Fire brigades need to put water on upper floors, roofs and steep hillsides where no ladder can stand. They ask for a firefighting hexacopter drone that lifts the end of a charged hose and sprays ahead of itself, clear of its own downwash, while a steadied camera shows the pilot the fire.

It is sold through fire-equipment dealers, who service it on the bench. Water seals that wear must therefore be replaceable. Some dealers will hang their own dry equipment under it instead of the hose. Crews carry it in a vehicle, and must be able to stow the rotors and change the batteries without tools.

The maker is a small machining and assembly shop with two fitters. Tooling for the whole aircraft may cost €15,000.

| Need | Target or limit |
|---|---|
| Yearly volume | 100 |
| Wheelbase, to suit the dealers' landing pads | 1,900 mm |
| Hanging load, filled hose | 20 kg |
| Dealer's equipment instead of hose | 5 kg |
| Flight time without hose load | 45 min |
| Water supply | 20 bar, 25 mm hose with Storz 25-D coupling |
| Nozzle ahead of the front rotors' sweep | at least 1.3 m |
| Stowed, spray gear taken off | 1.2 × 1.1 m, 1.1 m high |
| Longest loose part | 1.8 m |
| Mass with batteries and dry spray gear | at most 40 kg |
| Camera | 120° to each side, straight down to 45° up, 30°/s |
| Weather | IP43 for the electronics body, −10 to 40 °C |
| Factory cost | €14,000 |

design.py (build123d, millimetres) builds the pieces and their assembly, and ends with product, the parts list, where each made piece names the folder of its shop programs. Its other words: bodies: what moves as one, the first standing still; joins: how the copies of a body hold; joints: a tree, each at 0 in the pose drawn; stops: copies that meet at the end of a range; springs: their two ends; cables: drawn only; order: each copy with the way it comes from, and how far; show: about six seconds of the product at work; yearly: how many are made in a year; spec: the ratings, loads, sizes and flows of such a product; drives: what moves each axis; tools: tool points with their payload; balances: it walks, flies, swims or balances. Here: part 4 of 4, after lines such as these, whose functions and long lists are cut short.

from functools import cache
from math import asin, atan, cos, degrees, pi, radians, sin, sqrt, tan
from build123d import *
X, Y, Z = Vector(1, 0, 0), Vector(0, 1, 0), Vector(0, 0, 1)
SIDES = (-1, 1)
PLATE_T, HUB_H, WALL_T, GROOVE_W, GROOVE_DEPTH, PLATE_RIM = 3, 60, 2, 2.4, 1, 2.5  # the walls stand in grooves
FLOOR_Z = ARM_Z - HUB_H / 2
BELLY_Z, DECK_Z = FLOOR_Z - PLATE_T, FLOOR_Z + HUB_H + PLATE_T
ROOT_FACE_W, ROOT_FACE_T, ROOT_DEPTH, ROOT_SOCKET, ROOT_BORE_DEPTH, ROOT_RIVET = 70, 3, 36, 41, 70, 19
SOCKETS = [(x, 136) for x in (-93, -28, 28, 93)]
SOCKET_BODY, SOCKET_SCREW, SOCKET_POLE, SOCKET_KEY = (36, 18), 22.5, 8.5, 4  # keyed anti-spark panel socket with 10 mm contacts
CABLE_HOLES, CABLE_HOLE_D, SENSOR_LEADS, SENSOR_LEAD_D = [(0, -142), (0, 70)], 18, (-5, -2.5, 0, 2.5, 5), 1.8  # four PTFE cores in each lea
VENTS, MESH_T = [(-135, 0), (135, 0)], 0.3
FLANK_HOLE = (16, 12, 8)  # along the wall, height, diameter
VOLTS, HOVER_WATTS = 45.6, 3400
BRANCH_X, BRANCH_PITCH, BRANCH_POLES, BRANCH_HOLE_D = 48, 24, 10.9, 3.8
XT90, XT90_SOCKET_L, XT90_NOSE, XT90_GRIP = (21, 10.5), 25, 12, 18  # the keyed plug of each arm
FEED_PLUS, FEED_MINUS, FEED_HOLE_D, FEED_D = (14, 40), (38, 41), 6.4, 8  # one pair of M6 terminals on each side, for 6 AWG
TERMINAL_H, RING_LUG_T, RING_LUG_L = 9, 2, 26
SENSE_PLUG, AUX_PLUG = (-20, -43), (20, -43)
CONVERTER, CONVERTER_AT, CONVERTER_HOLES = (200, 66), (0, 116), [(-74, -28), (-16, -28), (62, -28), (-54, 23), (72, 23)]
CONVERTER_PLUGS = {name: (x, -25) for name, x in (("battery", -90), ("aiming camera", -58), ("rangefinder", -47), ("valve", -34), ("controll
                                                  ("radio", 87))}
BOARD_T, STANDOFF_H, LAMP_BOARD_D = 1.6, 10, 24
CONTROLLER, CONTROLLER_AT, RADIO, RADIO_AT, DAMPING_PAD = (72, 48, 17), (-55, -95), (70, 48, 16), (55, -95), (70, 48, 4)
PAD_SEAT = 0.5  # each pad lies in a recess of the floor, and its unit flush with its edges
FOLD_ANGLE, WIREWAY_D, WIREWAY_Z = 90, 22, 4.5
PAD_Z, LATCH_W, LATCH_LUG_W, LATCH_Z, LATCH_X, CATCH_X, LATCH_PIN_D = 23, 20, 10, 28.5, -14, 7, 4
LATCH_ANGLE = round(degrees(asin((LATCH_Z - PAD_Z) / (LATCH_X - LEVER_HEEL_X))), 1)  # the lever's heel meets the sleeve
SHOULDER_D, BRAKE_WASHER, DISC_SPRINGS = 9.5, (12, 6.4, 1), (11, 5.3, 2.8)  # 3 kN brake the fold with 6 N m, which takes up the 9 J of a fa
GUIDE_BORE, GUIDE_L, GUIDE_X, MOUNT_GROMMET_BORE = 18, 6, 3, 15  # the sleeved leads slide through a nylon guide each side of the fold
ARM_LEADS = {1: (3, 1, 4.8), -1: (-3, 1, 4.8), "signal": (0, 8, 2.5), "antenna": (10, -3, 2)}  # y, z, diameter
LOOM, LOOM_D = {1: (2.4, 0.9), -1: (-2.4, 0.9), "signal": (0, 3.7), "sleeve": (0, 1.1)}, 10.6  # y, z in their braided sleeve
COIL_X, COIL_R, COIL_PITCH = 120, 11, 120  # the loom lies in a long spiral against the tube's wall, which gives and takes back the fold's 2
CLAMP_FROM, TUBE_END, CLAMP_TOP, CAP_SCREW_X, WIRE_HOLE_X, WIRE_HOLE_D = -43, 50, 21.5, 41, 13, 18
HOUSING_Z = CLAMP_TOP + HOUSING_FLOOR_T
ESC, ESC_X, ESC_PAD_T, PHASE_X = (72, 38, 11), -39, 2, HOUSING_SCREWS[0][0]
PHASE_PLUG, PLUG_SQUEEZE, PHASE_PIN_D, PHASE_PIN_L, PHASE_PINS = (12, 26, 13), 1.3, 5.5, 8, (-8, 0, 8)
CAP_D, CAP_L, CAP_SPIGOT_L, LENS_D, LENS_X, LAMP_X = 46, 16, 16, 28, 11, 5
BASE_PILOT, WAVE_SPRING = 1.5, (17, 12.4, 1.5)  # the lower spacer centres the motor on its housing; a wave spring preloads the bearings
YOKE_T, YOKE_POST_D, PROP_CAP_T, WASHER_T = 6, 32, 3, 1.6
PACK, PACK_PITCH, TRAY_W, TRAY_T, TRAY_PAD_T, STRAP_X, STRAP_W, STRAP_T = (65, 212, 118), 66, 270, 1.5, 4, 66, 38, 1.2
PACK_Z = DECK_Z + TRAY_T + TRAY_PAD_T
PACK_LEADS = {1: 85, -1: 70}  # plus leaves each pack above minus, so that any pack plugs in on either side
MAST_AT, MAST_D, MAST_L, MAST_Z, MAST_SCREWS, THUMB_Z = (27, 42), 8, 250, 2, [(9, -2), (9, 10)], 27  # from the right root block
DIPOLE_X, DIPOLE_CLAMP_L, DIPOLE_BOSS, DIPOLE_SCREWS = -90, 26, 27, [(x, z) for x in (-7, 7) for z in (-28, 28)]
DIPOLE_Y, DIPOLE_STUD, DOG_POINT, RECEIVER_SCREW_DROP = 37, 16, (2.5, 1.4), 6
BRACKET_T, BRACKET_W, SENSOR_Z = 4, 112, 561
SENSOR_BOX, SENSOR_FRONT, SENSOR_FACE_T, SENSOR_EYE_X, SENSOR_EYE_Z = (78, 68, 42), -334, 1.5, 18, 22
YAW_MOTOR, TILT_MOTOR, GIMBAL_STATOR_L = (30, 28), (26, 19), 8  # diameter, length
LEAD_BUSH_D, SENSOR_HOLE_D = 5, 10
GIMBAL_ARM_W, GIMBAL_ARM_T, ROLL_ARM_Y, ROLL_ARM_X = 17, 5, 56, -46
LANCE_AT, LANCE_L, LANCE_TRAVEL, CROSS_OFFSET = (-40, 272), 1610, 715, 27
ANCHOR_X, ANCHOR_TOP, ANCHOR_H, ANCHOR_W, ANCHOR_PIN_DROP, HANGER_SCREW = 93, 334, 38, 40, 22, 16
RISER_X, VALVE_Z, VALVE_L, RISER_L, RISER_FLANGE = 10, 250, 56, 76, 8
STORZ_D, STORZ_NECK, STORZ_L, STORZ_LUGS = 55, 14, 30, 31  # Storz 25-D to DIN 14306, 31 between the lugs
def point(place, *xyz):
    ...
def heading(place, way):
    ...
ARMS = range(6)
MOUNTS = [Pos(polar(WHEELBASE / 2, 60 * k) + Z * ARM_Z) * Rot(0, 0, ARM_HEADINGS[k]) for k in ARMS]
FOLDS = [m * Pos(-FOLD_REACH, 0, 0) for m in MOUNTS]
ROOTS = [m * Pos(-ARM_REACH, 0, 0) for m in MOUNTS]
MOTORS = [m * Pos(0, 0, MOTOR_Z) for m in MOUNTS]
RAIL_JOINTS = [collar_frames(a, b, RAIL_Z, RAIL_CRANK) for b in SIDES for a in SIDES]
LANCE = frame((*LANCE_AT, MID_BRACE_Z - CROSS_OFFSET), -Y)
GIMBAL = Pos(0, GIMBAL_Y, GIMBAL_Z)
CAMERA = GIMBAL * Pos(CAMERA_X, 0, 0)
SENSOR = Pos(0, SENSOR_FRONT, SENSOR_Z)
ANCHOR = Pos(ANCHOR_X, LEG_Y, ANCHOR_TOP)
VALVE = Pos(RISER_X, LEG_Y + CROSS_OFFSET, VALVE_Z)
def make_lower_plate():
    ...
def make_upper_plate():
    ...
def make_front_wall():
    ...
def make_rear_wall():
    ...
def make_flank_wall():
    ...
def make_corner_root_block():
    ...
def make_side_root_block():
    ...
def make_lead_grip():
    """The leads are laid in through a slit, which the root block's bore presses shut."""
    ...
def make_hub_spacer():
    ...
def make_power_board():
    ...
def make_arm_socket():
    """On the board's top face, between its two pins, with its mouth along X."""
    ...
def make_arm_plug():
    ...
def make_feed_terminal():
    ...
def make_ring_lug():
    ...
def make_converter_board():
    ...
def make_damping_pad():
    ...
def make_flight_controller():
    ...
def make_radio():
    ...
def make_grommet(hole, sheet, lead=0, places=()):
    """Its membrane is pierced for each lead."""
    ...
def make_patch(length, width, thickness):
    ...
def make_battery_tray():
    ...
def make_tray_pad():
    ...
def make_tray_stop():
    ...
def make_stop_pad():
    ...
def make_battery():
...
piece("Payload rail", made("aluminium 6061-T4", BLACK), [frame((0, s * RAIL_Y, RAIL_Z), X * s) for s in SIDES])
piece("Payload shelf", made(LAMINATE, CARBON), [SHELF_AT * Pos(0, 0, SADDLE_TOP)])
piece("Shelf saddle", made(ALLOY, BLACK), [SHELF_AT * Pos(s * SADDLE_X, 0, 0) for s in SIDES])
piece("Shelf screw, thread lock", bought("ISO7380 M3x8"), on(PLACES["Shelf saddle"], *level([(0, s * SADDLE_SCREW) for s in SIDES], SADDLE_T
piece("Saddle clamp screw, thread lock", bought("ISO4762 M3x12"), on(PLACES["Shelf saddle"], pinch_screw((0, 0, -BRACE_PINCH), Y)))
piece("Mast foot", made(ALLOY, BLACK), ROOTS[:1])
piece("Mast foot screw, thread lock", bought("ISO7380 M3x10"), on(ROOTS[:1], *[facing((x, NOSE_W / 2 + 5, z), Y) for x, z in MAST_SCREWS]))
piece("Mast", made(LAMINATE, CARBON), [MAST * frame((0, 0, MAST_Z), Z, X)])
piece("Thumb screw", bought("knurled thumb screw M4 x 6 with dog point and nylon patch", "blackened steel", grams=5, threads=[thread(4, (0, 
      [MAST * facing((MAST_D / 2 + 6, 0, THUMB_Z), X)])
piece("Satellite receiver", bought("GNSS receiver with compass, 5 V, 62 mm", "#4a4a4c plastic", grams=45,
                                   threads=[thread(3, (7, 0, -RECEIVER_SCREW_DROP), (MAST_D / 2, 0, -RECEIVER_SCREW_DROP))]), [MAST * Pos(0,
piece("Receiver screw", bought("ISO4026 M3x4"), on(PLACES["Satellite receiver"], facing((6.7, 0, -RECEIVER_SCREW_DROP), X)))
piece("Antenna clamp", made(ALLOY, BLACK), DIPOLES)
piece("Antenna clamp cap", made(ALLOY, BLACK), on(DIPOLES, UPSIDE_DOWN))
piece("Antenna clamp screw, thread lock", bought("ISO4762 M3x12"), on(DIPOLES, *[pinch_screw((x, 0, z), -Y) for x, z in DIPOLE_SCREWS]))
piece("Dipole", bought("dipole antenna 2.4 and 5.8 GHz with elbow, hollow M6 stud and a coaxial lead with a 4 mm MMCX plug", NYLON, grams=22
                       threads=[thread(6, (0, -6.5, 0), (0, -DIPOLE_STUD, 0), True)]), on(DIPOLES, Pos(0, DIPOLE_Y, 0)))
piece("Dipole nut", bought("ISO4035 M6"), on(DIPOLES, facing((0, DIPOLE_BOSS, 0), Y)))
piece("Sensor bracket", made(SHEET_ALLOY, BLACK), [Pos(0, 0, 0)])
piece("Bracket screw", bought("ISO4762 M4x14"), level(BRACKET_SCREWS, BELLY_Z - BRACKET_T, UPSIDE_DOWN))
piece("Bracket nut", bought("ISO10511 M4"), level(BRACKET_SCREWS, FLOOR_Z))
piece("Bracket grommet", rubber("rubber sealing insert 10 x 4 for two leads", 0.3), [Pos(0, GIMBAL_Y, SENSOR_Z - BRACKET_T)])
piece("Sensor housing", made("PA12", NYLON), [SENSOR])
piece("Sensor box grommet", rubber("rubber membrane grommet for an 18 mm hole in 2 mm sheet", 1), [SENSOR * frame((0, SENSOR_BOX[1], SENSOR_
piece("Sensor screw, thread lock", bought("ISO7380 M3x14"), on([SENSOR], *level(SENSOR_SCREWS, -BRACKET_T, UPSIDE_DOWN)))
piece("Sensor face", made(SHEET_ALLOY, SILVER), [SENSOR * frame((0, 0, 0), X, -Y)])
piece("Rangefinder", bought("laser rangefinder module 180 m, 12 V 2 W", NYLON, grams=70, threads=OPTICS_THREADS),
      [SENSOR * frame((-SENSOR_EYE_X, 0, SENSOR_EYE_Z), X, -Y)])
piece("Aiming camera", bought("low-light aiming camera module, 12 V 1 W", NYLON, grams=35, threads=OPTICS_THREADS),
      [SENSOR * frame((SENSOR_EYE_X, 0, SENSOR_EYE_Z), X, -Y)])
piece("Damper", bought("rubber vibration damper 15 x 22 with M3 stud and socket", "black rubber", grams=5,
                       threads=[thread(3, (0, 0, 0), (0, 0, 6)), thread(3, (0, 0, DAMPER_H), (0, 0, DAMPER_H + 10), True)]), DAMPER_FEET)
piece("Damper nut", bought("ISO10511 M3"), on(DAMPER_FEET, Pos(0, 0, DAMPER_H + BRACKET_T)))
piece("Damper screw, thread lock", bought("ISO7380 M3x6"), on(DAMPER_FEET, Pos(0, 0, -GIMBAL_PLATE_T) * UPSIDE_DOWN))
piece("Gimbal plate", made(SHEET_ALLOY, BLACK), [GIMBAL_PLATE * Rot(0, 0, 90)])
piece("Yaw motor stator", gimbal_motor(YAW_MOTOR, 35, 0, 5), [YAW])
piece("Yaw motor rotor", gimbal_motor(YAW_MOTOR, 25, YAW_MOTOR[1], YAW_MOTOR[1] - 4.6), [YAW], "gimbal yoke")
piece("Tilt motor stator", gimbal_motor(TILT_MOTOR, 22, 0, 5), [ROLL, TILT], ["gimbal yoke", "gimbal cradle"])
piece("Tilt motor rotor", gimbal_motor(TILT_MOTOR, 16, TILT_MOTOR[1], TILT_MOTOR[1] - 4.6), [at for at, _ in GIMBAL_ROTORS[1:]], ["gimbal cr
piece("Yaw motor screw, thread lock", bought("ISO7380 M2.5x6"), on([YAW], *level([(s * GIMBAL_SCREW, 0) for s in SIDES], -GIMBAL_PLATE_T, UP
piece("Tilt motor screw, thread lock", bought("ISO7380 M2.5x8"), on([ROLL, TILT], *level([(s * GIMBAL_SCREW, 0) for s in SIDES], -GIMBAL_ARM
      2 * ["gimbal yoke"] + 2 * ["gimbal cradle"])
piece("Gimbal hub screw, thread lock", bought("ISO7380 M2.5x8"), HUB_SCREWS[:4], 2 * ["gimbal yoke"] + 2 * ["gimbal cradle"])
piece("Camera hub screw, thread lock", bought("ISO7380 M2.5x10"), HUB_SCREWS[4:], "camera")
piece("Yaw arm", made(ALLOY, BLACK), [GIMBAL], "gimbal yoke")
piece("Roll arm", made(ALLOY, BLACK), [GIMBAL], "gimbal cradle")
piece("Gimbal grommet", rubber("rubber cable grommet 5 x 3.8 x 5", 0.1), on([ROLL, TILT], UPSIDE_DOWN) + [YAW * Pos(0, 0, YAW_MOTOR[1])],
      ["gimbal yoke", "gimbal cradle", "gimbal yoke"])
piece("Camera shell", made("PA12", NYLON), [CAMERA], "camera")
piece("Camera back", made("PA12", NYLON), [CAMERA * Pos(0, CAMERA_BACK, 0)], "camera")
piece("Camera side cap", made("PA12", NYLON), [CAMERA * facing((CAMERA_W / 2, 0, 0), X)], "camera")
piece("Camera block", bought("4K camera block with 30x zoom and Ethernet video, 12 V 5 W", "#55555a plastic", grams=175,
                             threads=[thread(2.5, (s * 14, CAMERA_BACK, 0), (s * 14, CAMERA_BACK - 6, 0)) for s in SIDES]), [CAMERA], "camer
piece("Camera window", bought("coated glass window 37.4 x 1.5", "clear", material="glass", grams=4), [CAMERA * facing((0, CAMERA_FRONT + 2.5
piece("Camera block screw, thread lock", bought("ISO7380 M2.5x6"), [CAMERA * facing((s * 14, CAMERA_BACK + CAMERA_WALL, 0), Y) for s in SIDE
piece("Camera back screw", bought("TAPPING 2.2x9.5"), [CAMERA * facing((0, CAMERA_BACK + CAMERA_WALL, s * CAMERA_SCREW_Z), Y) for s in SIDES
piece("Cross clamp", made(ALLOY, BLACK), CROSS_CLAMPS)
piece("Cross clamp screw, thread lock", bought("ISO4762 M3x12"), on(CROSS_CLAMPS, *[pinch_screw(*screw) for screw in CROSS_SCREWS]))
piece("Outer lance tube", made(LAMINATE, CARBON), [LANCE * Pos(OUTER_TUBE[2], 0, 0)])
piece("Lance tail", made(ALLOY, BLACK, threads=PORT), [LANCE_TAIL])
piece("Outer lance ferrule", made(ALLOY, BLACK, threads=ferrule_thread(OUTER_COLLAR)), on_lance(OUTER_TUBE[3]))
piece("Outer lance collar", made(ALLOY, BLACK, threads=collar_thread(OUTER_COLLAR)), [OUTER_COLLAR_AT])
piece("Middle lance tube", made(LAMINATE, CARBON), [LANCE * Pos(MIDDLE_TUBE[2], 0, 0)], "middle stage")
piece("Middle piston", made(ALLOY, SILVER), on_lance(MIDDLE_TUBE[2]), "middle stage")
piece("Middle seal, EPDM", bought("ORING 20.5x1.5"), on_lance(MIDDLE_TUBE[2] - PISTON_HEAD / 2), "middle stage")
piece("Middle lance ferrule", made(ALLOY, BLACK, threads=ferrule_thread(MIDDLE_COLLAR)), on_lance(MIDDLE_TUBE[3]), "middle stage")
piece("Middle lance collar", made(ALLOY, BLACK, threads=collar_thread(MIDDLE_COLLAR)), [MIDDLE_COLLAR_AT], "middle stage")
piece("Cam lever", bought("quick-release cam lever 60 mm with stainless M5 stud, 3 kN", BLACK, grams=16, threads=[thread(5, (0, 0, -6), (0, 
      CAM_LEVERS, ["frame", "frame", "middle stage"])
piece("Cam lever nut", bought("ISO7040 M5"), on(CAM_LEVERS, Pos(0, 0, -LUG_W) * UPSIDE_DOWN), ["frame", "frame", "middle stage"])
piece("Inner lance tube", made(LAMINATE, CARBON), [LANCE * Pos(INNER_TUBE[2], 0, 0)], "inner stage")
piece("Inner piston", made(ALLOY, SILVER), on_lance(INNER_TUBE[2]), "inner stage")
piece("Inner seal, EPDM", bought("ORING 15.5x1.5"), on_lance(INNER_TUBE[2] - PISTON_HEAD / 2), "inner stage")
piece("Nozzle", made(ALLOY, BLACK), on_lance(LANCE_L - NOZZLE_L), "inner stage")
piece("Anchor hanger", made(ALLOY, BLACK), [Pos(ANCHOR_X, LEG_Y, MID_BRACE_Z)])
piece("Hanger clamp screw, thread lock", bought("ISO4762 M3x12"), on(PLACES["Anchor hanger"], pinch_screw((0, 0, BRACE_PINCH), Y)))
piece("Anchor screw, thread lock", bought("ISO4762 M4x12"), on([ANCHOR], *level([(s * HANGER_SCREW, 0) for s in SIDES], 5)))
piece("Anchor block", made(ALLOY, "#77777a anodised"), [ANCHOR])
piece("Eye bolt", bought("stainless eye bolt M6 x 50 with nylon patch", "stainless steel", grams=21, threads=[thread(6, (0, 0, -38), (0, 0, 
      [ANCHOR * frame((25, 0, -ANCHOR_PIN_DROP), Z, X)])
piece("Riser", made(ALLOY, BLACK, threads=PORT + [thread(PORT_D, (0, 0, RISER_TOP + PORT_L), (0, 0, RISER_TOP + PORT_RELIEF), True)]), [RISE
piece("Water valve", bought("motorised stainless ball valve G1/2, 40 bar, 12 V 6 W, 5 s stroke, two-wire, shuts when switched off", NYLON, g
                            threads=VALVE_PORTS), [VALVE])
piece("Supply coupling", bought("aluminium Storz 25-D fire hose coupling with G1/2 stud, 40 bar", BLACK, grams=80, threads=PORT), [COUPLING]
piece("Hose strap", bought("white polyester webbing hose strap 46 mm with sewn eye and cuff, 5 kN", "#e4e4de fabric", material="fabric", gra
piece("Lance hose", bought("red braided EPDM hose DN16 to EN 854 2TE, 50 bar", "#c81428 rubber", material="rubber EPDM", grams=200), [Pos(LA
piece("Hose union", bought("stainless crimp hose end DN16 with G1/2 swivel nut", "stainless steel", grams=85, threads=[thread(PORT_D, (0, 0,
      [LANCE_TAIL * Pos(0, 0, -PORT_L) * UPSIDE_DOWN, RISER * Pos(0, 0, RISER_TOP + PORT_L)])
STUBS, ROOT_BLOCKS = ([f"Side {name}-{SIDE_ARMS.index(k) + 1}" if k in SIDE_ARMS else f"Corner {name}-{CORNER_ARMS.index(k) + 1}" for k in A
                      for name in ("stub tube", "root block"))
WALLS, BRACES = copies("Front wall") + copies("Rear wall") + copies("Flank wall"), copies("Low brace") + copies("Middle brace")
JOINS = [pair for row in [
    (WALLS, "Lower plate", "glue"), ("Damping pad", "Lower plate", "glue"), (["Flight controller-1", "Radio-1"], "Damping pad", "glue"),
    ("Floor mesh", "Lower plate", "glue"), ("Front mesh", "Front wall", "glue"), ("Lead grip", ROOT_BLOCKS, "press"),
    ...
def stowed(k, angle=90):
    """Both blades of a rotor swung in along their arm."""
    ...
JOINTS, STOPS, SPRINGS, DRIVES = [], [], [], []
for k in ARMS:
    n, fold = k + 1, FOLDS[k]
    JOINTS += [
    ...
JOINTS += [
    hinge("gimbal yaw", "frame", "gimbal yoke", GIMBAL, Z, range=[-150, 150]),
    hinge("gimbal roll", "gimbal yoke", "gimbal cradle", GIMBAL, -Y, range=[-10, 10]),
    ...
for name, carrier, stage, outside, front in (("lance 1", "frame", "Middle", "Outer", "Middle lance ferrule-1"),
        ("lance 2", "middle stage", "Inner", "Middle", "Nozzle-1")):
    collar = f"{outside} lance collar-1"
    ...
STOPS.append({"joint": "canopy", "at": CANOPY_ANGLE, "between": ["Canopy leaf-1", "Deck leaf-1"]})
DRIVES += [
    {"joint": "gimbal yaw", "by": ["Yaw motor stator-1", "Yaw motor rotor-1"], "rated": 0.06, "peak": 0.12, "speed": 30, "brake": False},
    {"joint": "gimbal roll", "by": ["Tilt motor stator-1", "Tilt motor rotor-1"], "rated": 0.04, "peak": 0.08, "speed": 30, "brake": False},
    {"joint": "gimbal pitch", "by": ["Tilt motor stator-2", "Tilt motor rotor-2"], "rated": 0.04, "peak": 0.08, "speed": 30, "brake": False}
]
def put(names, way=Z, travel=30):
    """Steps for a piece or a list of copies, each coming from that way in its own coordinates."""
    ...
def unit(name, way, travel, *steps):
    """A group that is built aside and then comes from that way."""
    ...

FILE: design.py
def arm_steps(k):
    def fit(name, way=Z, travel=30):
        return put(copies(name, k, len(ARMS)), way, travel)

    n, out = k + 1, heading(FOLDS[k], X)
    lower, upper = ([f"Bearing outer ring-{i}", f"Bearing inner ring-{i}"] for i in (2 * n - 1, 2 * n))
    # The bonded bell is balanced with putty inside its rim before it goes in
    bell = unit(f"bell {n}", Z, 50, fit("Motor bell"), fit("Motor shaft", Z, 45), fit("Flux ring", -Z), fit("Magnet ring", -Z), fit("Shaft spacer", -Z, 40),
                fit("Wave spring", -Z, 40))
    motor = unit(f"motor {n}", Z, 20, fit("Motor base"), put(upper, -Z, 40), put([f"Bearing spacer-{2 * n}"], -Z), put(lower, -Z),
                 put([f"Bearing spacer-{2 * n - 1}"], -Z), fit("Stator"), bell, fit("Shaft retainer", -Z), fit("Retainer screw, thread lock"))
    pod = unit(f"motor pod {n}", Z, 30, fit("Controller housing"), motor, fit("Phase plug"), fit("Motor screw, thread lock"), fit("Phase lead cover"),
               fit("Cover screw, thread lock"))
    cap = unit(f"lamp {n}", out, 30, fit("End cap"), fit("Lamp board"), fit("Lamp lens"))
    arm = unit(f"outer arm {n}", out, 30, fit("Outer hinge"), put([f"Fold guide-{2 * n}"], -Z), fit("Hinge bush", -Z), fit("Catch pin"), fit("Arm tube", X, 70),
               fit("Arm rivet"), fit("Motor clamp", X, 100),
               fit("Arm clamp screw, thread lock"), cap, fit("End cap screw, thread lock"), fit("Housing floor"), fit("Floor screw, thread lock"),
               fit("Mount grommet"), fit("Thermal pad"), fit("Speed controller"),
               pod, fit("Housing screw, thread lock", Z, 70))
    latch = unit(f"arm latch {n}", Z, 30, fit("Latch hook"), fit("Latch lever", -X), fit("Lever screw, thread lock"))
    return [*put([STUBS[k]], X, 80), *fit("Inner hinge", X, 70), *fit("Stub clamp screw, thread lock"), *fit("Stub rivet"), *put([f"Fold guide-{2 * n - 1}"], -Z),
            *arm, {"put": [f"Brake washer-{n}"], "from": [0, 0, -1], "travel": 20}, *fit("Hinge pin", -Z, 50), *fit("Hinge disc springs"), *fit("Hinge nut"),
            *fit("Latch spring"), *latch, *fit("Latch pivot")]


def brace_steps(i, clamps, *more):
    return unit(f"brace {i + 1}", -Z, 25, put([BRACES[i]]), *[put([clamp], X, 330) for clamp in clamps], *more, put(copies("Brace end", i, 3), -Z),
                put(copies("Brace rivet", i, 3)))


def rail_steps(i):
    left, right = (heading(collar, Y) for collar, _ in RAIL_JOINTS[2 * i:2 * i + 2])
    way = left.cross(right).normalized()
    return unit(f"rail {i + 1}", way if way.Z < 0 else -way, 30, put(copies("Payload rail", i, 2)), put(copies("Rail end", i, 2), -Z))


def antenna_steps(i):
    """The dipole is screwed into its clamp and locked pointing down before the clamp goes on the tube."""
    out = heading(DIPOLES[i], Y)
    return unit(f"antenna {i + 1}", out, 30, put([f"Antenna clamp-{i + 1}"]), unit(f"dipole {i + 1}", out, 10, put([f"Dipole-{i + 1}"]), put([f"Dipole nut-{i + 1}"], -Z)))


GIMBAL_STEPS = unit(
    "gimbal", -Z, 20, put("Camera shell"), put(["Tilt motor stator-2", "Tilt motor rotor-2"], -Z), put("Camera hub screw, thread lock", Z, 12),
    unit("camera", Y, 100, put("Camera block"), put("Camera back", Y), put("Camera block screw, thread lock")), put("Camera back screw"), put("Camera window"),
    put("Camera side cap"),
    unit("roll drive", -X, 20, put("Roll arm"), put(["Tilt motor stator-1", "Tilt motor rotor-1"], -Z),
         put(copies("Gimbal hub screw, thread lock", 1, 2))), put(copies("Tilt motor screw, thread lock", 1, 2)),
    unit("yaw drive", Y, 20, put("Yaw arm"), put(["Gimbal grommet-3"]), put(["Yaw motor stator-1", "Yaw motor rotor-1"], -Z),
         put(copies("Gimbal hub screw, thread lock", 0, 2))), put(copies("Tilt motor screw, thread lock", 0, 2)),
    unit("damped plate", Z, 30, put("Gimbal plate"), put("Damper"), put("Damper screw, thread lock")), put("Yaw motor screw, thread lock"),
    put(copies("Gimbal grommet")[:2]))
ANCHOR_STEPS = unit("anchor", X, 200, put("Anchor block"), put("Eye bolt", Z, 55), put("Anchor hanger"), put("Anchor screw, thread lock"))
LANCE_STEPS = unit(
    "lance", -Y, 420, put("Outer lance tube"), put("Lance tail", -Z, 50), put("Outer lance ferrule"),
    unit("middle tube", -Y, 800, put("Middle lance tube"), put("Middle piston", -Z, 60), put("Middle seal, EPDM", -Z)), put("Outer lance collar", X, 100),
    put("Middle lance ferrule"),
    unit("inner tube", -Y, 800, put("Inner lance tube"), put("Inner piston", -Z, 60), put("Inner seal, EPDM", -Z)), put("Middle lance collar", X, 80),
    put("Nozzle"), *[put([f"{name}-{n}"]) for n in (1, 2, 3) for name in ("Cam lever", "Cam lever nut")])
CLAMP_BOLTS = copies("Cross clamp screw, thread lock")  # left loose until lance and riser are in
ORDER = [step for steps in [
    put("Lower plate"), put("Sensor lead grommet"), put("Valve lead grommet"), put("Floor mesh"), put("Leg socket", -Z), put("Leg screw, thread lock"),
    put("Corner root block"), put("Side root block"), put("Lower root screw, thread lock", Z, 90),
    put("Hub spacer"), put("Standoff"), put("Lower spacer screw, thread lock"),
    unit("distribution", Z, 70, put("Power board"), put("Arm socket"), put("Feed terminal")), put("Converter board"), put("Board screw, thread lock"),
    unit("sensor head", -Z, 20, put("Sensor bracket"), put("Bracket grommet"),
         unit("sensor box", Z, 20, put("Sensor housing"), put("Sensor box grommet", -Z, 5), put("Rangefinder", Z, 60), put("Aiming camera", Z, 60), put("Sensor face")),
         put("Sensor screw, thread lock"), GIMBAL_STEPS, put("Damper nut")),
    put("Bracket screw"), put("Bracket nut"), put("Damping pad"), put("Flight controller"), put("Radio"), put(WALLS, Y, 70),
    put("Front mesh", Z, 5), put("Mast lead grommet", -Z, 5), put("Blind grommet", -Z, 5),
    # The arms go on while the hub is open. Their leads are laid into the slit grips, take their plugs and are plugged in.
    *[arm_steps(k) for k in ARMS], put("Lead grip", -Z, 10), put("Arm plug", X, 15),
    *[antenna_steps(i) for i in range(2)], put("Antenna clamp cap", Y), put("Antenna clamp screw, thread lock"),
    unit("deck", Z, 30, put("Upper plate"), put("Battery socket"), put("Socket screw, thread lock"), *[put([f"Deck leaf-{n}", f"Canopy leaf-{n}"]) for n in (1, 2)],
         put("Deck rivet"),
         put("Tray stop"), put("Stop rivet")),
    put("Feed lug", Z, 60), put("Feed screw, thread lock", Z, 60),  # through the rear service window
    put("Upper root screw, thread lock"), put("Battery tray"), put("Upper spacer screw, thread lock"), put("Tray pad"), put("Stop pad"), put("Canopy gasket"),
    put("Leg", -X, 50), put(copies("Leg collar")[6:10], -Z, 600), rail_steps(0), rail_steps(1),
    put(copies("Leg collar")[2:6], -Z, 420), brace_steps(1, ["Cross clamp-1"], put(CLAMP_BOLTS[:2])),
    brace_steps(2, ["Cross clamp-3", "Cross clamp-2"], put(CLAMP_BOLTS[2:], Z, 14), ANCHOR_STEPS),
    put(copies("Leg collar")[10:], -Z, 400), put(copies("Leg collar")[:2], -Z, 300), brace_steps(0, copies("Shelf saddle")), put("Collar screw, thread lock"),
    put("Leg bolt", Z, 45), put("Leg nut", Z, 60),
    put("Skid tee", -Z, 40), put("Skid", X, 520), put("Foot", Z, 120), put("Payload shelf"), put("Shelf screw, thread lock"), put("Saddle clamp screw, thread lock"),
    put("Hanger clamp screw, thread lock"),
    put("Riser", Z, 95), unit("valve", -Z, 20, put("Water valve"), put("Supply coupling")), LANCE_STEPS,
    # The hose comes with its unions crimped on, and the strap's eye goes in with the eye bolt: both are laid in place here
    put("Hose union", Z, 15), [{"put": ["Lance hose-1"], "in_place": "threaded"}, {"put": ["Hose strap-1"], "in_place": "tied"}],
    *[unit(f"yoke {k + 1}", Z, 30, put(copies("Propeller yoke", k, len(ARMS))), put(copies("Blade pin", k, len(ARMS)), -Z)) for k in ARMS],
    put(copies("Friction washer")[::2]), put("Propeller blade CCW"), put("Propeller blade CW"), put(copies("Friction washer")[1::2]),
    put("Propeller cap"), put("Yoke screw, thread lock"), put("Pivot screw, thread lock"),
    # Packs, straps and plugs really go in last of all, under the opened canopy
    put("Battery"), [{"put": copies("Battery strap"), "in_place": "threaded"}], put("Battery plug"),
    unit("cover", heading(canopy_face(0, -1), Y), 140, put("Canopy"), put("Canopy doubler", -Z)), put("Catch keeper", Y), put("Canopy rivet"),
    put(["Catch base-1", "Catch lever-1"], Y), put("Catch rivet"),
    put("Mast foot", X), put("Mast foot screw, thread lock", Z, 12), put("Mast", X, 50), put("Thumb screw"), put("Satellite receiver"),
    put("Receiver screw"),
] for step in steps]


# Cables

WORLD = Pos(0, 0, 0)
POLES_COLOURS = ((1, "red rubber"), (-1, "black rubber"))
UNIT_Z, PLUG_Z = FLOOR_Z - PAD_SEAT + DAMPING_PAD[2] + 10, BOARD_Z + BOARD_T


def via(at, way, place=WORLD, body="frame"):
    return [body, list(point(place, *at)), list(heading(place, Vector(way).normalized()))]


def cable(d, *points, finish="black rubber"):
    return {"d": d, "finish": finish, "through": list(points)}


def from_controller(x, side=1):
    return via((CONTROLLER_AT[0] + x, CONTROLLER_AT[1] + side * (CONTROLLER[1] / 2 - 2), UNIT_Z), Y * side)


def from_radio(x, side=1):
    return via((RADIO_AT[0] + x, RADIO_AT[1] + side * RADIO[1] / 2, UNIT_Z), Y * side)

def at_converter(plug, way, pin=0):
    x, y = CONVERTER_PLUGS[plug]
    return via((x + pin, y, PLUG_Z), way, Pos(CONVERTER_AT))


def arm_cables(k):
    arm, root, fold, mount = f"arm {k + 1}", ROOTS[k], FOLDS[k], MOUNTS[k]
    esc_end, esc_z = ESC_X + ESC[0] / 2, HOUSING_Z + ESC_PAD_T
    side = 1 if root.position.X > 0 else -1

    def in_sleeve(lead):
        """Through the fold and twice round the spiral."""
        y, z = LOOM[lead]
        coil = [via((COIL_X + i * COIL_PITCH / 4, COIL_R, 0), (COIL_PITCH, 0, 2 * pi * COIL_R), fold * Pos(0, y, z) * Rot(90 * i, 0, 0), arm) for i in range(9)]
        return [via((-70, y, z), X, fold), via((-18, y, z), X, fold), via((18, y, z), X, fold, arm), via((COIL_X - 70, y, z), X, fold, arm), *coil,
                via((COIL_X + 2 * COIL_PITCH + 70, y, z), X, fold, arm)]

    def along_arm(lead, bend, apex):
        """Through the grip and the sleeve, and up into the speed controller."""
        y, z, _ = ARM_LEADS[lead]
        return [via((-ROOT_DEPTH, y, z), X, root), via((0, y, z), X, root), *in_sleeve(lead), via((apex - bend, y, z), X, mount, arm),
                via((apex, y, z + bend), Z, mount, arm), via((esc_end, y, z + 2 * bend), -X, mount, arm)]

    cables = [cable(LOOM_D, *in_sleeve("sleeve"), finish="black fabric")]
    for pole, colour in POLES_COLOURS:
        cables.append(cable(4.8, via((XT90_SOCKET_L + XT90_GRIP, -pole * BRANCH_POLES / 2, XT90[1] / 2), X, BRANCHES[k]), *along_arm(-pole, 15.5, 12.5), finish=colour))
    plug = -25 + 8 * (4, 3, 2, 1, 0, 5).index(k)
    cables.append(cable(2.5, from_controller(plug), via((CONTROLLER_AT[0] + plug + side * 8, -52, 722), (side, 1, 1)), via((-100, 0, 14), X, root),
                        *along_arm("signal", 11, 10), finish="white rubber"))
    cables.append(cable(2, via((esc_end, 0, esc_z + 10), X, mount, arm), via((WIRE_HOLE_X + 5, 0, CLAMP_TOP - 3), -Z, mount, arm),
                        via((TUBE_END - 14, 0, 0), X, mount, arm), via((TUBE_END + LAMP_X, 0, 0), X, mount, arm)))
    for y, colour in ((-6, "blue rubber"), (0, "yellow rubber"), (6, "black rubber")):
        cables.append(cable(4.8, *[via((x, y, 3.5), X, MOTORS[k], arm) for x in (PHASE_X + PHASE_PLUG[0] / 2, -44)], finish=colour))
    return cables


def battery_cables(s):
    """Two packs on one side of the tray, in series."""
    (inner, y), (outer, _) = SOCKETS[2:]
    under, bend = DECK_Z - 9, 3 * FEED_D + 2
    cables = [cable(FEED_D, via((s * (i + 0.5) * PACK_PITCH, PACK[1] / 2, PACK_Z + PACK_LEADS[pole]), Y),
                    via((s * (x - SOCKET_POLE * pole), y, PACK_Z + PACK_LEADS[pole] - 30), -Z), via((s * (x - SOCKET_POLE * pole), y, DECK_Z + 28), -Z), finish=colour)
              for i, x in enumerate((inner, outer)) for pole, colour in POLES_COLOURS]
    cables.append(cable(FEED_D, via((s * (inner + SOCKET_POLE), y, under), -Z), via((s * (inner + outer) / 2, y, under - (outer - inner) / 2 + SOCKET_POLE), X * s),
                        via((s * (outer - SOCKET_POLE), y, under), Z)))
    for pole, feed, (_, colour) in zip(FEED_POLES[1 + s:], FEEDS[1 + s:], POLES_COLOURS):
        way = heading(feed, -X)
        cables.append(cable(FEED_D, via(pole + Z * under, -Z), via(pole + way * bend + Z * (under - bend), way),
                            via((RING_LUG_L, 0, TERMINAL_H + FEED_D / 2 + 0.5), -X, feed), finish=colour))
    return cables


def to_sensors(i):
    """Down through the front grommet, forward through a window of the bracket, and into the sensor box."""
    x, y, z = SENSOR_LEADS[i], CABLE_HOLES[0][1], SENSOR_Z + SENSOR_EYE_Z + 2
    window = x + (20 if i else -12)
    return [via((x, y + 25, 730), -Y), via((x, y, FLOOR_Z + 10), -Z), via((x, y, BELLY_Z - 25), -Z), via((window, -195, z), -Y), via((window, -215, z), -Y),
            via((x, SENSOR_BOX[1] + 4, SENSOR_EYE_Z), -Y, SENSOR), via((x, SENSOR_BOX[1] - 3, SENSOR_EYE_Z), -Y, SENSOR)]


def to_gimbal(side):
    x = side * (SENSOR_LEAD_D / 2 + 0.1)
    return [via((x, 42, SENSOR_EYE_Z), -Y, SENSOR), via((x, 0, 14), -Z, GIMBAL_PLATE), via((x, 0, -2), -Z, GIMBAL_PLATE)]


def twin_lead(place, body, across, *points):
    """From one slip ring to the next: four cores for 12 V and CAN, and beside them four for Ethernet. A point may name its own way across."""
    return [cable(SENSOR_LEAD_D, *[via(Vector(at) + (own[0] if own else across) * (pole * SENSOR_LEAD_D / 2), way, place, body) for at, way, *own in points])
            for pole in SIDES]


def to_dipole(k):
    y, z, _ = ARM_LEADS["antenna"]
    return [via((-70, y, z), X, ROOTS[k]), via((DIPOLE_X - 45, y, z), X, FOLDS[k]), via((DIPOLE_X - 8, 8, 0), X, FOLDS[k]), via((DIPOLE_X, 16, 0), Y, FOLDS[k]),
            via((DIPOLE_X, DIPOLE_Y - DIPOLE_STUD, 0), Y, FOLDS[k])]


CABLES = [
    *[c for k in ARMS for c in arm_cables(k)], *battery_cables(1), *battery_cables(-1),
    cable(3.5, via((*AUX_PLUG, POWER_Z), Z), via((5, -15, 742), (-1, 1, 0)), via((-72, 70, 742), (-1, 1.2, 0)), at_converter("battery", -Z), finish="red rubber"),
    cable(2.5, from_controller(27), via((-25, -64, 714), Z), via((-22, -53, 724), Y), via((*SENSE_PLUG, POWER_Z), -Z)),
    cable(3, from_controller(22), via((-33, -30, 730), Y), via((-6, 68, 730), (1, 3, 0)), at_converter("controller", -Z)),
    cable(3, from_radio(5), via((62, -30, 732), Y), via((84, 68, 735), Y), at_converter("radio", -Z)),
    cable(3, via((CONTROLLER_AT[0] + CONTROLLER[0] / 2, CONTROLLER_AT[1], UNIT_Z), X), via((RADIO_AT[0] - RADIO[0] / 2, RADIO_AT[1], UNIT_Z), X)),
    cable(2, from_radio(20), via((100, -45, 708), (1, 1, 0)), *to_dipole(0)),
    cable(2, from_radio(-10), via((25, -58, 742), -X), via((-80, -30, 742), (-2, 1, 0)), *to_dipole(3)),
    cable(3, from_controller(-25, -1), via((-80, -130, 718), Z), via((-66, -116, 740), (1, 0.5, 0)), via((150, 45, 742), (1, 0.4, 0)),
          via((0, 0, 4), -Z, FLANK_HOLES[0]), via((0, 0, -4), -Z, FLANK_HOLES[0]), via((226, 51, FLOOR_Z + 11), (1, -0.45, 0)),
          via((0, 0, -7), Z, MAST), via((0, 0, MAST_Z + MAST_L), Z, MAST)),
    cable(SENSOR_LEAD_D, at_converter("rangefinder", Z), via((-40, 70, 724), (1, -2, 0)), via((-5, -40, 724), -Y), *to_sensors(0),
          via((-9, 48, SENSOR_EYE_Z), -Y, SENSOR)),
    cable(SENSOR_LEAD_D, at_converter("gimbal", Z), via((38, 70, 726), (-1, -2, 0)), via((-2.5, -40, 726), -Y), *to_sensors(1), *to_gimbal(-1)),
    cable(SENSOR_LEAD_D, from_radio(-22), via((18, -54, 716), (-2, 0, 1)), via((0, -78, 730), -Y), *to_sensors(2), *to_gimbal(1)),
    cable(SENSOR_LEAD_D, at_converter("aiming camera", Z), via((-50, 66, 736), (1, -2, 0)), via((2.5, -60, 735), -Y), *to_sensors(3),
          via((8, 48, SENSOR_EYE_Z), -Y, SENSOR)),
    cable(SENSOR_LEAD_D, from_radio(-28), via((16, -59, 714), (-1, 0, 1)), via((5, -80, 730), -Y), *to_sensors(4), via((10.5, 48, SENSOR_EYE_Z), -Y, SENSOR)),
    *twin_lead(GIMBAL, "gimbal yoke", X, ((0, 0, YAW_ARM_Z + 2), -Z), ((0, 0, YAW_ARM_Z - 5), -Z), ((0, 7, YAW_ARM_Z - 12), Y), ((0, 20, YAW_ARM_Z - 11), Y),
               ((11.5, 45, YAW_ARM_Z - 8), Y), ((11.5, 72, YAW_ARM_Z - 16), (0, 1, -1)), ((10, 85, 30), -Z), ((0, 89, 7), -Z), ((0, 82, 0), -Y),
               ((0, YAW_ARM_Y - 2, 0), -Y)),
    *twin_lead(GIMBAL, "gimbal cradle", Z, ((0, ROLL_ARM_Y + 3, 0), -Y, -X), ((0, ROLL_ARM_Y - 3, -6), -Z, -X), ((-7, ROLL_ARM_Y - 3, -13), -X),
               ((-20, ROLL_ARM_Y - 3, -11.5), -X), ((-47, 38, -11.5), (-1, -1, 0)), ((-60, 7, -1), -Y), ((-53, 0, 0), X), ((ROLL_ARM_X + 2, 0, 0), X)),
    *twin_lead(CAMERA, "camera", Z, ((CAMERA_BOSS_X - 3, 0, 0), X), ((-20, 0, 0), X)),
    cable(3.5, at_converter("valve", Z), via((-17, 80.5, PLUG_Z + 24), (34, -21, 0)), via((*CABLE_HOLES[1], PLUG_Z + 2), -Z),
          via((*CABLE_HOLES[1], BELLY_Z - 30), -Z), via((0, -55, 160), -Z, VALVE), via((0, -55, VALVE_L / 2 + 23), -Z, VALVE)),
]


def each(joint, value):
    return {f"{joint} {k + 1}": value for k in ARMS}


STOWED = {joint: angle for k in ARMS for joint, angle in stowed(k).items()}

if __name__ == "__main__":
    assembly = Compound(children=[
        *[at * make_lower_plate() for at in PLACES["Lower plate"]],  # Lower plate
        *[at * make_upper_plate() for at in PLACES["Upper plate"]],  # Upper plate
        *[at * make_front_wall() for at in PLACES["Front wall"]],  # Front wall
        *[at * make_rear_wall() for at in PLACES["Rear wall"]],  # Rear wall
        *[at * make_flank_wall() for at in PLACES["Flank wall"]],  # Flank wall
        *[at * make_corner_root_block() for at in PLACES["Corner root block"]],  # Corner root block
        *[at * make_side_root_block() for at in PLACES["Side root block"]],  # Side root block
        *[at * make_screw("ISO4762", 4, 10) for at in PLACES["Lower root screw, thread lock"]],  # Lower root screw, thread lock
        *[at * make_screw("ISO4762", 4, 10) for at in PLACES["Upper root screw, thread lock"]],  # Upper root screw, thread lock
        *[at * make_hub_spacer() for at in PLACES["Hub spacer"]],  # Hub spacer
        *[at * make_screw("ISO7380", 3, 8) for at in PLACES["Lower spacer screw, thread lock"]],  # Lower spacer screw, thread lock
        *[at * make_screw("ISO7380", 3, 10) for at in PLACES["Upper spacer screw, thread lock"]],  # Upper spacer screw, thread lock
        *[at * make_grommet(CABLE_HOLE_D, PLATE_T, SENSOR_LEAD_D, SENSOR_LEADS) for at in PLACES["Sensor lead grommet"]],  # Sensor lead grommet
        *[at * make_grommet(CABLE_HOLE_D, PLATE_T, 3.5, (0,)) for at in PLACES["Valve lead grommet"]],  # Valve lead grommet
        *[at * make_grommet(FLANK_HOLE[2], WALL_T, 3, (0,)) for at in PLACES["Mast lead grommet"]],  # Mast lead grommet
        *[at * make_grommet(FLANK_HOLE[2], WALL_T) for at in PLACES["Blind grommet"]],  # Blind grommet
        *[at * make_patch(66, 124, MESH_T) for at in PLACES["Floor mesh"]],  # Floor mesh
        *[at * make_patch(72, 19, MESH_T) for at in PLACES["Front mesh"]],  # Front mesh
        *[at * make_lead_grip() for at in PLACES["Lead grip"]],  # Lead grip
        *[at * make_standoff() for at in PLACES["Standoff"]],  # Standoff

        *[at * make_power_board() for at in PLACES["Power board"]],  # Power board
        *[at * make_arm_socket() for at in PLACES["Arm socket"]],  # Arm socket
        *[at * make_arm_plug() for at in PLACES["Arm plug"]],  # Arm plug
        *[at * make_feed_terminal() for at in PLACES["Feed terminal"]],  # Feed terminal
        *[at * make_ring_lug() for at in PLACES["Feed lug"]],  # Feed lug
        *[at * make_screw("ISO7380", 6, 10) for at in PLACES["Feed screw, thread lock"]],  # Feed screw, thread lock
        *[at * make_converter_board() for at in PLACES["Converter board"]],  # Converter board
        *[at * make_screw("ISO7380", 3, 6) for at in PLACES["Board screw, thread lock"]],  # Board screw, thread lock
        *[at * make_damping_pad() for at in PLACES["Damping pad"]],  # Damping pad
        *[at * make_flight_controller() for at in PLACES["Flight controller"]],  # Flight controller
        *[at * make_radio() for at in PLACES["Radio"]],  # Radio
        *[at * make_battery_tray() for at in PLACES["Battery tray"]],  # Battery tray
        *[at * make_tray_pad() for at in PLACES["Tray pad"]],  # Tray pad
        *[at * make_tray_stop() for at in PLACES["Tray stop"]],  # Tray stop
        *[at * make_rivet(3, 5) for at in PLACES["Stop rivet"]],  # Stop rivet
        *[at * make_stop_pad() for at in PLACES["Stop pad"]],  # Stop pad
        *[at * make_battery() for at in PLACES["Battery"]],  # Battery
        *[at * make_battery_strap() for at in PLACES["Battery strap"]],  # Battery strap
        *[at * make_battery_socket() for at in PLACES["Battery socket"]],  # Battery socket
        *[at * make_screw("ISO7380", 3, 8) for at in PLACES["Socket screw, thread lock"]],  # Socket screw, thread lock
        *[at * make_battery_plug() for at in PLACES["Battery plug"]],  # Battery plug
        *[at * make_canopy() for at in PLACES["Canopy"]],  # Canopy
        *[at * make_canopy_doubler() for at in PLACES["Canopy doubler"]],  # Canopy doubler
        *[at * make_canopy_gasket() for at in PLACES["Canopy gasket"]],  # Canopy gasket
        *[at * make_deck_leaf() for at in PLACES["Deck leaf"]],  # Deck leaf
        *[at * make_canopy_leaf() for at in PLACES["Canopy leaf"]],  # Canopy leaf
        *[at * make_rivet(3, 4) for at in PLACES["Deck rivet"]],  # Deck rivet
        *[at * make_rivet(3, 5.2) for at in PLACES["Canopy rivet"]],  # Canopy rivet
        *[at * make_catch_keeper() for at in PLACES["Catch keeper"]],  # Catch keeper
        *[at * make_catch_base() for at in PLACES["Catch base"]],  # Catch base
        *[at * make_catch_lever() for at in PLACES["Catch lever"]],  # Catch lever
        *[at * make_rivet(3, 3) for at in PLACES["Catch rivet"]],  # Catch rivet
        *[at * make_corner_stub_tube() for at in PLACES["Corner stub tube"]],  # Corner stub tube
        *[at * make_side_stub_tube() for at in PLACES["Side stub tube"]],  # Side stub tube
        *[at * make_inner_hinge() for at in PLACES["Inner hinge"]],  # Inner hinge
        *[at * make_screw("ISO4762", 3, 12) for at in PLACES["Stub clamp screw, thread lock"]],  # Stub clamp screw, thread lock
        *[at * make_rivet(4, 4.85) for at in PLACES["Stub rivet"]],  # Stub rivet
        *[at * make_hinge_pin() for at in PLACES["Hinge pin"]],  # Hinge pin
        *[at * make_ring(*BRAKE_WASHER) for at in PLACES["Brake washer"]],  # Brake washer
        *[at * make_ring(*DISC_SPRINGS) for at in PLACES["Hinge disc springs"]],  # Hinge disc springs
        *[at * make_locknut(5) for at in PLACES["Hinge nut"]],  # Hinge nut
        *[at * make_dowel(LATCH_PIN_D, LATCH_W) for at in PLACES["Latch pivot"]],  # Latch pivot
        *[at * make_latch_spring() for at in PLACES["Latch spring"]],  # Latch spring
        *[at * make_latch_hook() for at in PLACES["Latch hook"]],  # Latch hook
        *[at * make_latch_lever() for at in PLACES["Latch lever"]],  # Latch lever
        *[at * make_screw("ISO7380", 3, 6) for at in PLACES["Lever screw, thread lock"]],  # Lever screw, thread lock
        *[at * make_outer_hinge() for at in PLACES["Outer hinge"]],  # Outer hinge
        *[at * make_fold_guide() for at in PLACES["Fold guide"]],  # Fold guide
        *[at * make_hinge_bush() for at in PLACES["Hinge bush"]],  # Hinge bush
        *[at * make_dowel(LATCH_PIN_D, LATCH_W) for at in PLACES["Catch pin"]],  # Catch pin
        *[at * make_arm_tube() for at in PLACES["Arm tube"]],  # Arm tube
        *[at * make_rivet(4, 4.85) for at in PLACES["Arm rivet"]],  # Arm rivet
        *[at * make_screw("ISO4762", 3, 12) for at in PLACES["Arm clamp screw, thread lock"]],  # Arm clamp screw, thread lock
        *[at * make_motor_clamp() for at in PLACES["Motor clamp"]],  # Motor clamp
        *[at * make_housing_floor() for at in PLACES["Housing floor"]],  # Housing floor
        *[at * make_screw("ISO7380", 3, 8) for at in PLACES["Floor screw, thread lock"]],  # Floor screw, thread lock
        *[at * make_ring(WIRE_HOLE_D + 0.2, MOUNT_GROMMET_BORE, GUIDE_L) for at in PLACES["Mount grommet"]],  # Mount grommet
        *[at * make_thermal_pad() for at in PLACES["Thermal pad"]],  # Thermal pad
        *[at * make_speed_controller() for at in PLACES["Speed controller"]],  # Speed controller
        *[at * make_controller_housing() for at in PLACES["Controller housing"]],  # Controller housing
        *[at * make_screw("ISO7380", 3, 8) for at in PLACES["Housing screw, thread lock"]],  # Housing screw, thread lock
        *[at * make_phase_plug() for at in PLACES["Phase plug"]],  # Phase plug
        *[at * make_phase_lead_cover() for at in PLACES["Phase lead cover"]],  # Phase lead cover
        *[at * make_screw("ISO7380", 3, 8) for at in PLACES["Cover screw, thread lock"]],  # Cover screw, thread lock
        *[at * make_end_cap() for at in PLACES["End cap"]],  # End cap
        *[at * make_screw("ISO7380", 3, 10) for at in PLACES["End cap screw, thread lock"]],  # End cap screw, thread lock
        *[at * make_lamp_board() for at in PLACES["Lamp board"]],  # Lamp board
        *[at * make_lamp_lens() for at in PLACES["Lamp lens"]],  # Lamp lens
        *[at * make_motor_base() for at in PLACES["Motor base"]],  # Motor base
        *[at * make_screw("ISO7380", 4, 10) for at in PLACES["Motor screw, thread lock"]],  # Motor screw, thread lock
        *[at * make_stator() for at in PLACES["Stator"]],  # Stator
        *[at * make_bearing_ring(1) for at in PLACES["Bearing outer ring"]],  # Bearing outer ring
        *[at * make_bearing_spacer() for at in PLACES["Bearing spacer"]],  # Bearing spacer
        *[at * make_bearing_ring(-1) for at in PLACES["Bearing inner ring"]],  # Bearing inner ring
        *[at * make_ring(*WAVE_SPRING) for at in PLACES["Wave spring"]],  # Wave spring
        *[at * make_shaft_spacer() for at in PLACES["Shaft spacer"]],  # Shaft spacer
        *[at * make_motor_shaft() for at in PLACES["Motor shaft"]],  # Motor shaft
        *[at * make_shaft_retainer() for at in PLACES["Shaft retainer"]],  # Shaft retainer
        *[at * make_screw("ISO7380", 5, 12) for at in PLACES["Retainer screw, thread lock"]],  # Retainer screw, thread lock
        *[at * make_motor_bell() for at in PLACES["Motor bell"]],  # Motor bell
        *[at * make_flux_ring() for at in PLACES["Flux ring"]],  # Flux ring
        *[at * make_magnet_ring() for at in PLACES["Magnet ring"]],  # Magnet ring
        *[at * make_propeller_yoke() for at in PLACES["Propeller yoke"]],  # Propeller yoke
        *[at * make_blade_pin() for at in PLACES["Blade pin"]],  # Blade pin
        *[at * make_propeller_cap() for at in PLACES["Propeller cap"]],  # Propeller cap
        *[at * make_screw("ISO7380", 4, 25) for at in PLACES["Yoke screw, thread lock"]],  # Yoke screw, thread lock
        *[at * make_pivot_screw() for at in PLACES["Pivot screw, thread lock"]],  # Pivot screw, thread lock
        *[at * make_ring(16, 8.4, WASHER_T) for at in PLACES["Friction washer"]],  # Friction washer
        *[at * make_blade(1) for at in PLACES["Propeller blade CCW"]],  # Propeller blade CCW
        *[at * make_blade(-1) for at in PLACES["Propeller blade CW"]],  # Propeller blade CW
        *[at * make_leg_socket() for at in PLACES["Leg socket"]],  # Leg socket
        *[at * make_screw("ISO4762", 4, 10) for at in PLACES["Leg screw, thread lock"]],  # Leg screw, thread lock
        *[at * make_leg() for at in PLACES["Leg"]],  # Leg
        *[at * make_skid_tee() for at in PLACES["Skid tee"]],  # Skid tee
        *[at * make_skid() for at in PLACES["Skid"]],  # Skid
        *[at * make_foot() for at in PLACES["Foot"]],  # Foot
        *[at * make_leg_collar() for at in PLACES["Leg collar"]],  # Leg collar
        *[at * make_screw("ISO7380", 4, 16) for at in PLACES["Collar screw, thread lock"]],  # Collar screw, thread lock
        *[at * make_screw("ISO7380", 4, 40) for at in PLACES["Leg bolt"]],  # Leg bolt
        *[at * make_locknut(4) for at in PLACES["Leg nut"]],  # Leg nut
        *[at * make_brace_end() for at in PLACES["Brace end"]],  # Brace end
        *[at * make_rivet(3, 20) for at in PLACES["Brace rivet"]],  # Brace rivet
        *[at * make_low_brace() for at in PLACES["Low brace"]],  # Low brace
        *[at * make_middle_brace() for at in PLACES["Middle brace"]],  # Middle brace
        *[at * make_rail_end() for at in PLACES["Rail end"]],  # Rail end
        *[at * make_payload_rail() for at in PLACES["Payload rail"]],  # Payload rail
        *[at * make_payload_shelf() for at in PLACES["Payload shelf"]],  # Payload shelf
        *[at * make_shelf_saddle() for at in PLACES["Shelf saddle"]],  # Shelf saddle
        *[at * make_screw("ISO7380", 3, 8) for at in PLACES["Shelf screw, thread lock"]],  # Shelf screw, thread lock
        *[at * make_screw("ISO4762", 3, 12) for at in PLACES["Saddle clamp screw, thread lock"]],  # Saddle clamp screw, thread lock
        *[at * make_mast_foot() for at in PLACES["Mast foot"]],  # Mast foot
        *[at * make_screw("ISO7380", 3, 10) for at in PLACES["Mast foot screw, thread lock"]],  # Mast foot screw, thread lock
        *[at * make_mast() for at in PLACES["Mast"]],  # Mast
        *[at * make_thumb_screw() for at in PLACES["Thumb screw"]],  # Thumb screw
        *[at * make_satellite_receiver() for at in PLACES["Satellite receiver"]],  # Satellite receiver
        *[at * make_set_screw(3, 4) for at in PLACES["Receiver screw"]],  # Receiver screw
        *[at * make_antenna_clamp() for at in PLACES["Antenna clamp"]],  # Antenna clamp
        *[at * make_antenna_clamp_cap() for at in PLACES["Antenna clamp cap"]],  # Antenna clamp cap
        *[at * make_screw("ISO4762", 3, 12) for at in PLACES["Antenna clamp screw, thread lock"]],  # Antenna clamp screw, thread lock
        *[at * make_dipole() for at in PLACES["Dipole"]],  # Dipole
        *[at * make_thin_nut() for at in PLACES["Dipole nut"]],  # Dipole nut
        *[at * make_sensor_bracket() for at in PLACES["Sensor bracket"]],  # Sensor bracket
        *[at * make_screw("ISO4762", 4, 14) for at in PLACES["Bracket screw"]],  # Bracket screw
        *[at * make_locknut(4) for at in PLACES["Bracket nut"]],  # Bracket nut
        *[at * make_bracket_grommet() for at in PLACES["Bracket grommet"]],  # Bracket grommet
        *[at * make_sensor_housing() for at in PLACES["Sensor housing"]],  # Sensor housing
        *[at * make_grommet(CABLE_HOLE_D, 2, SENSOR_LEAD_D, SENSOR_LEADS) for at in PLACES["Sensor box grommet"]],  # Sensor box grommet
        *[at * make_screw("ISO7380", 3, 14) for at in PLACES["Sensor screw, thread lock"]],  # Sensor screw, thread lock
        *[at * make_sensor_face() for at in PLACES["Sensor face"]],  # Sensor face
        *[at * make_optical_unit(30, 29, 4) for at in PLACES["Rangefinder"]],  # Rangefinder
        *[at * make_optical_unit(24, 10, 2) for at in PLACES["Aiming camera"]],  # Aiming camera
        *[at * make_damper() for at in PLACES["Damper"]],  # Damper
        *[at * make_locknut(3) for at in PLACES["Damper nut"]],  # Damper nut
        *[at * make_screw("ISO7380", 3, 6) for at in PLACES["Damper screw, thread lock"]],  # Damper screw, thread lock
        *[at * make_gimbal_plate() for at in PLACES["Gimbal plate"]],  # Gimbal plate
        *[at * make_gimbal_stator(*YAW_MOTOR) for at in PLACES["Yaw motor stator"]],  # Yaw motor stator
        *[at * make_gimbal_rotor(*YAW_MOTOR) for at in PLACES["Yaw motor rotor"]],  # Yaw motor rotor
        *[at * make_gimbal_stator(*TILT_MOTOR) for at in PLACES["Tilt motor stator"]],  # Tilt motor stator
        *[at * make_gimbal_rotor(*TILT_MOTOR) for at in PLACES["Tilt motor rotor"]],  # Tilt motor rotor
        *[at * make_screw("ISO7380", 2.5, 6) for at in PLACES["Yaw motor screw, thread lock"]],  # Yaw motor screw, thread lock
        *[at * make_screw("ISO7380", 2.5, 8) for at in PLACES["Tilt motor screw, thread lock"]],  # Tilt motor screw, thread lock
        *[at * make_screw("ISO7380", 2.5, 8) for at in PLACES["Gimbal hub screw, thread lock"]],  # Gimbal hub screw, thread lock
        *[at * make_screw("ISO7380", 2.5, 10) for at in PLACES["Camera hub screw, thread lock"]],  # Camera hub screw, thread lock
        *[at * make_yaw_arm() for at in PLACES["Yaw arm"]],  # Yaw arm
        *[at * make_roll_arm() for at in PLACES["Roll arm"]],  # Roll arm
        *[at * make_ring(LEAD_BUSH_D + 0.2, 3.8, GIMBAL_ARM_T) for at in PLACES["Gimbal grommet"]],  # Gimbal grommet
        *[at * make_camera_shell() for at in PLACES["Camera shell"]],  # Camera shell
        *[at * make_camera_back() for at in PLACES["Camera back"]],  # Camera back

        *[at * make_camera_side_cap() for at in PLACES["Camera side cap"]],  # Camera side cap
        *[at * make_camera_block() for at in PLACES["Camera block"]],  # Camera block
        *[at * make_camera_window() for at in PLACES["Camera window"]],  # Camera window
        *[at * make_screw("ISO7380", 2.5, 6) for at in PLACES["Camera block screw, thread lock"]],  # Camera block screw, thread lock
        *[at * make_screw("TAPPING", 2.2, 9.5) for at in PLACES["Camera back screw"]],  # Camera back screw
        *[at * make_cross_clamp() for at in PLACES["Cross clamp"]],  # Cross clamp
        *[at * make_screw("ISO4762", 3, 12) for at in PLACES["Cross clamp screw, thread lock"]],  # Cross clamp screw, thread lock
        *[at * make_outer_lance_tube() for at in PLACES["Outer lance tube"]],  # Outer lance tube
        *[at * make_lance_tail() for at in PLACES["Lance tail"]],  # Lance tail
        *[at * make_outer_lance_ferrule() for at in PLACES["Outer lance ferrule"]],  # Outer lance ferrule
        *[at * make_outer_lance_collar() for at in PLACES["Outer lance collar"]],  # Outer lance collar
        *[at * make_middle_lance_tube() for at in PLACES["Middle lance tube"]],  # Middle lance tube
        *[at * make_middle_piston() for at in PLACES["Middle piston"]],  # Middle piston
        *[at * make_o_ring(20.5) for at in PLACES["Middle seal, EPDM"]],  # Middle seal, EPDM
        *[at * make_middle_lance_collar() for at in PLACES["Middle lance collar"]],  # Middle lance collar
        *[at * make_middle_lance_ferrule() for at in PLACES["Middle lance ferrule"]],  # Middle lance ferrule
        *[at * make_cam_lever() for at in PLACES["Cam lever"]],  # Cam lever
        *[at * make_locknut(5) for at in PLACES["Cam lever nut"]],  # Cam lever nut
        *[at * make_inner_lance_tube() for at in PLACES["Inner lance tube"]],  # Inner lance tube
        *[at * make_inner_piston() for at in PLACES["Inner piston"]],  # Inner piston
        *[at * make_o_ring(15.5) for at in PLACES["Inner seal, EPDM"]],  # Inner seal, EPDM
        *[at * make_nozzle() for at in PLACES["Nozzle"]],  # Nozzle
        *[at * make_anchor_hanger() for at in PLACES["Anchor hanger"]],  # Anchor hanger
        *[at * make_screw("ISO4762", 3, 12) for at in PLACES["Hanger clamp screw, thread lock"]],  # Hanger clamp screw, thread lock
        *[at * make_screw("ISO4762", 4, 12) for at in PLACES["Anchor screw, thread lock"]],  # Anchor screw, thread lock
        *[at * make_anchor_block() for at in PLACES["Anchor block"]],  # Anchor block
        *[at * make_eye_bolt() for at in PLACES["Eye bolt"]],  # Eye bolt
        *[at * make_riser() for at in PLACES["Riser"]],  # Riser
        *[at * make_water_valve() for at in PLACES["Water valve"]],  # Water valve
        *[at * make_supply_coupling() for at in PLACES["Supply coupling"]],  # Supply coupling
        *[at * make_hose_strap() for at in PLACES["Hose strap"]],  # Hose strap
        *[at * make_lance_hose() for at in PLACES["Lance hose"]],  # Lance hose
        *[at * make_hose_union() for at in PLACES["Hose union"]],  # Hose union
    ])

product = {
    "name": "Firefighting hexacopter drone",
    "yearly": 100,
    "pieces": PIECES,
    "bodies": BODIES,
    "joins": JOINS,
    "joints": JOINTS,
    "stops": STOPS,
    "springs": SPRINGS,
    "drives": DRIVES,
    "balances": True,
    "tools": [{"on": "Anchor block-1", "at": list(point(ANCHOR, 0, 0, -ANCHOR_PIN_DROP)), "payload_kg": 20}],  # the filled supply hose hangs on the strap
    # Supply rails:
    #   45.6 V, 75 A in hover, 150 A fully loaded and 480 A for seconds: two strings of two packs, by their plugs and 6 AWG leads to the power board's M6 terminals.
    #   No fuse lies in the flight current; each pack has its own protection. Six 0.5 milliohm shunts of 5 W take 3.2 W each at the peak.
    #   A 10 A fuse guards the lead to the converter board. That has four 3 A regulators, each behind a fuse of its own, and no two plugs alike:
    #     5 V, 0.8 A for the flight controller; 12 V, 0.85 A for the radio; 12 V, 1.6 A and 2.8 A at the peak for the gimbal and its camera;
    #     12 V, 0.75 A for valve, rangefinder and aiming camera.
    # Users:
    #   Six motors: a 100 A speed controller each, on an XT90 plug with two 10 AWG leads and a signal lead from the flight controller, in one braided sleeve;
    #   three 10 AWG phase leads from the stator to their plug on the controller.
    #   Six lamps: 12 V from their speed controllers. Current and voltage sensors: the sense lead to the flight controller.
    #   Flight controller: 5 V by its lead to the converter board, which also carries the valve command and the CAN bus. Satellite receiver: its lead through the mast.
    #   Radio with its fan: 12 V by its lead to the converter board, a data lead to the flight controller, two coaxial leads to the dipoles.
    #   Gimbal motors with their encoders, and camera: 12 V and CAN from the gimbal plug, and Ethernet to the radio, all through the eight-way slip rings.
    #   Rangefinder: 12 V and CAN from its plug. Aiming camera: 12 V from its plug, and a coaxial lead to the radio's second video input.
    #   Water valve: the transistor on the converter board. The motor stop is on the handset; pulling the battery plugs isolates the aircraft.
    "cables": CABLES,
    "order": ORDER,
    "show": [
        {"move": {"lance 1": LANCE_TRAVEL / 2, "lance 2": LANCE_TRAVEL / 2}, "seconds": 1},
        {"move": {**each("rotor", 720), "gimbal yaw": 60, "gimbal pitch": -60, "gimbal roll": 8}, "seconds": 1.5, "steady": True},
        {"move": {**each("rotor", 1440), "gimbal yaw": 0, "gimbal pitch": 0, "gimbal roll": 0}, "seconds": 1.5, "steady": True},
        {"move": {"lance 1": 0, "lance 2": 0, **each("latch", LATCH_ANGLE), **STOWED}, "seconds": 0.8},
        {"move": each("fold", FOLD_ANGLE), "seconds": 1},
        {"move": each("fold", 0), "seconds": 1},
        {"move": {**each("latch", 0), **dict.fromkeys(STOWED, 0)}, "seconds": 0.5},
    ],
    "spec": {
        "grams": 35600,
        "volts": VOLTS,
        "watts": HOVER_WATTS,
        "run_hours": 0.75,
        "ip": 43,
        "use": "outdoor",
        "celsius": [-10, 40],
        # The supply hose's rated pressure. The valve is shut without current; it is drawn open
        "flows": [{"of": "water", "bar": 20, "in": list(point(COUPLING, 0, 0, STORZ_L - 6)), "out": list(point(LANCE, LANCE_L - 4, 0, 0)), "bore": 3}],
    },
}
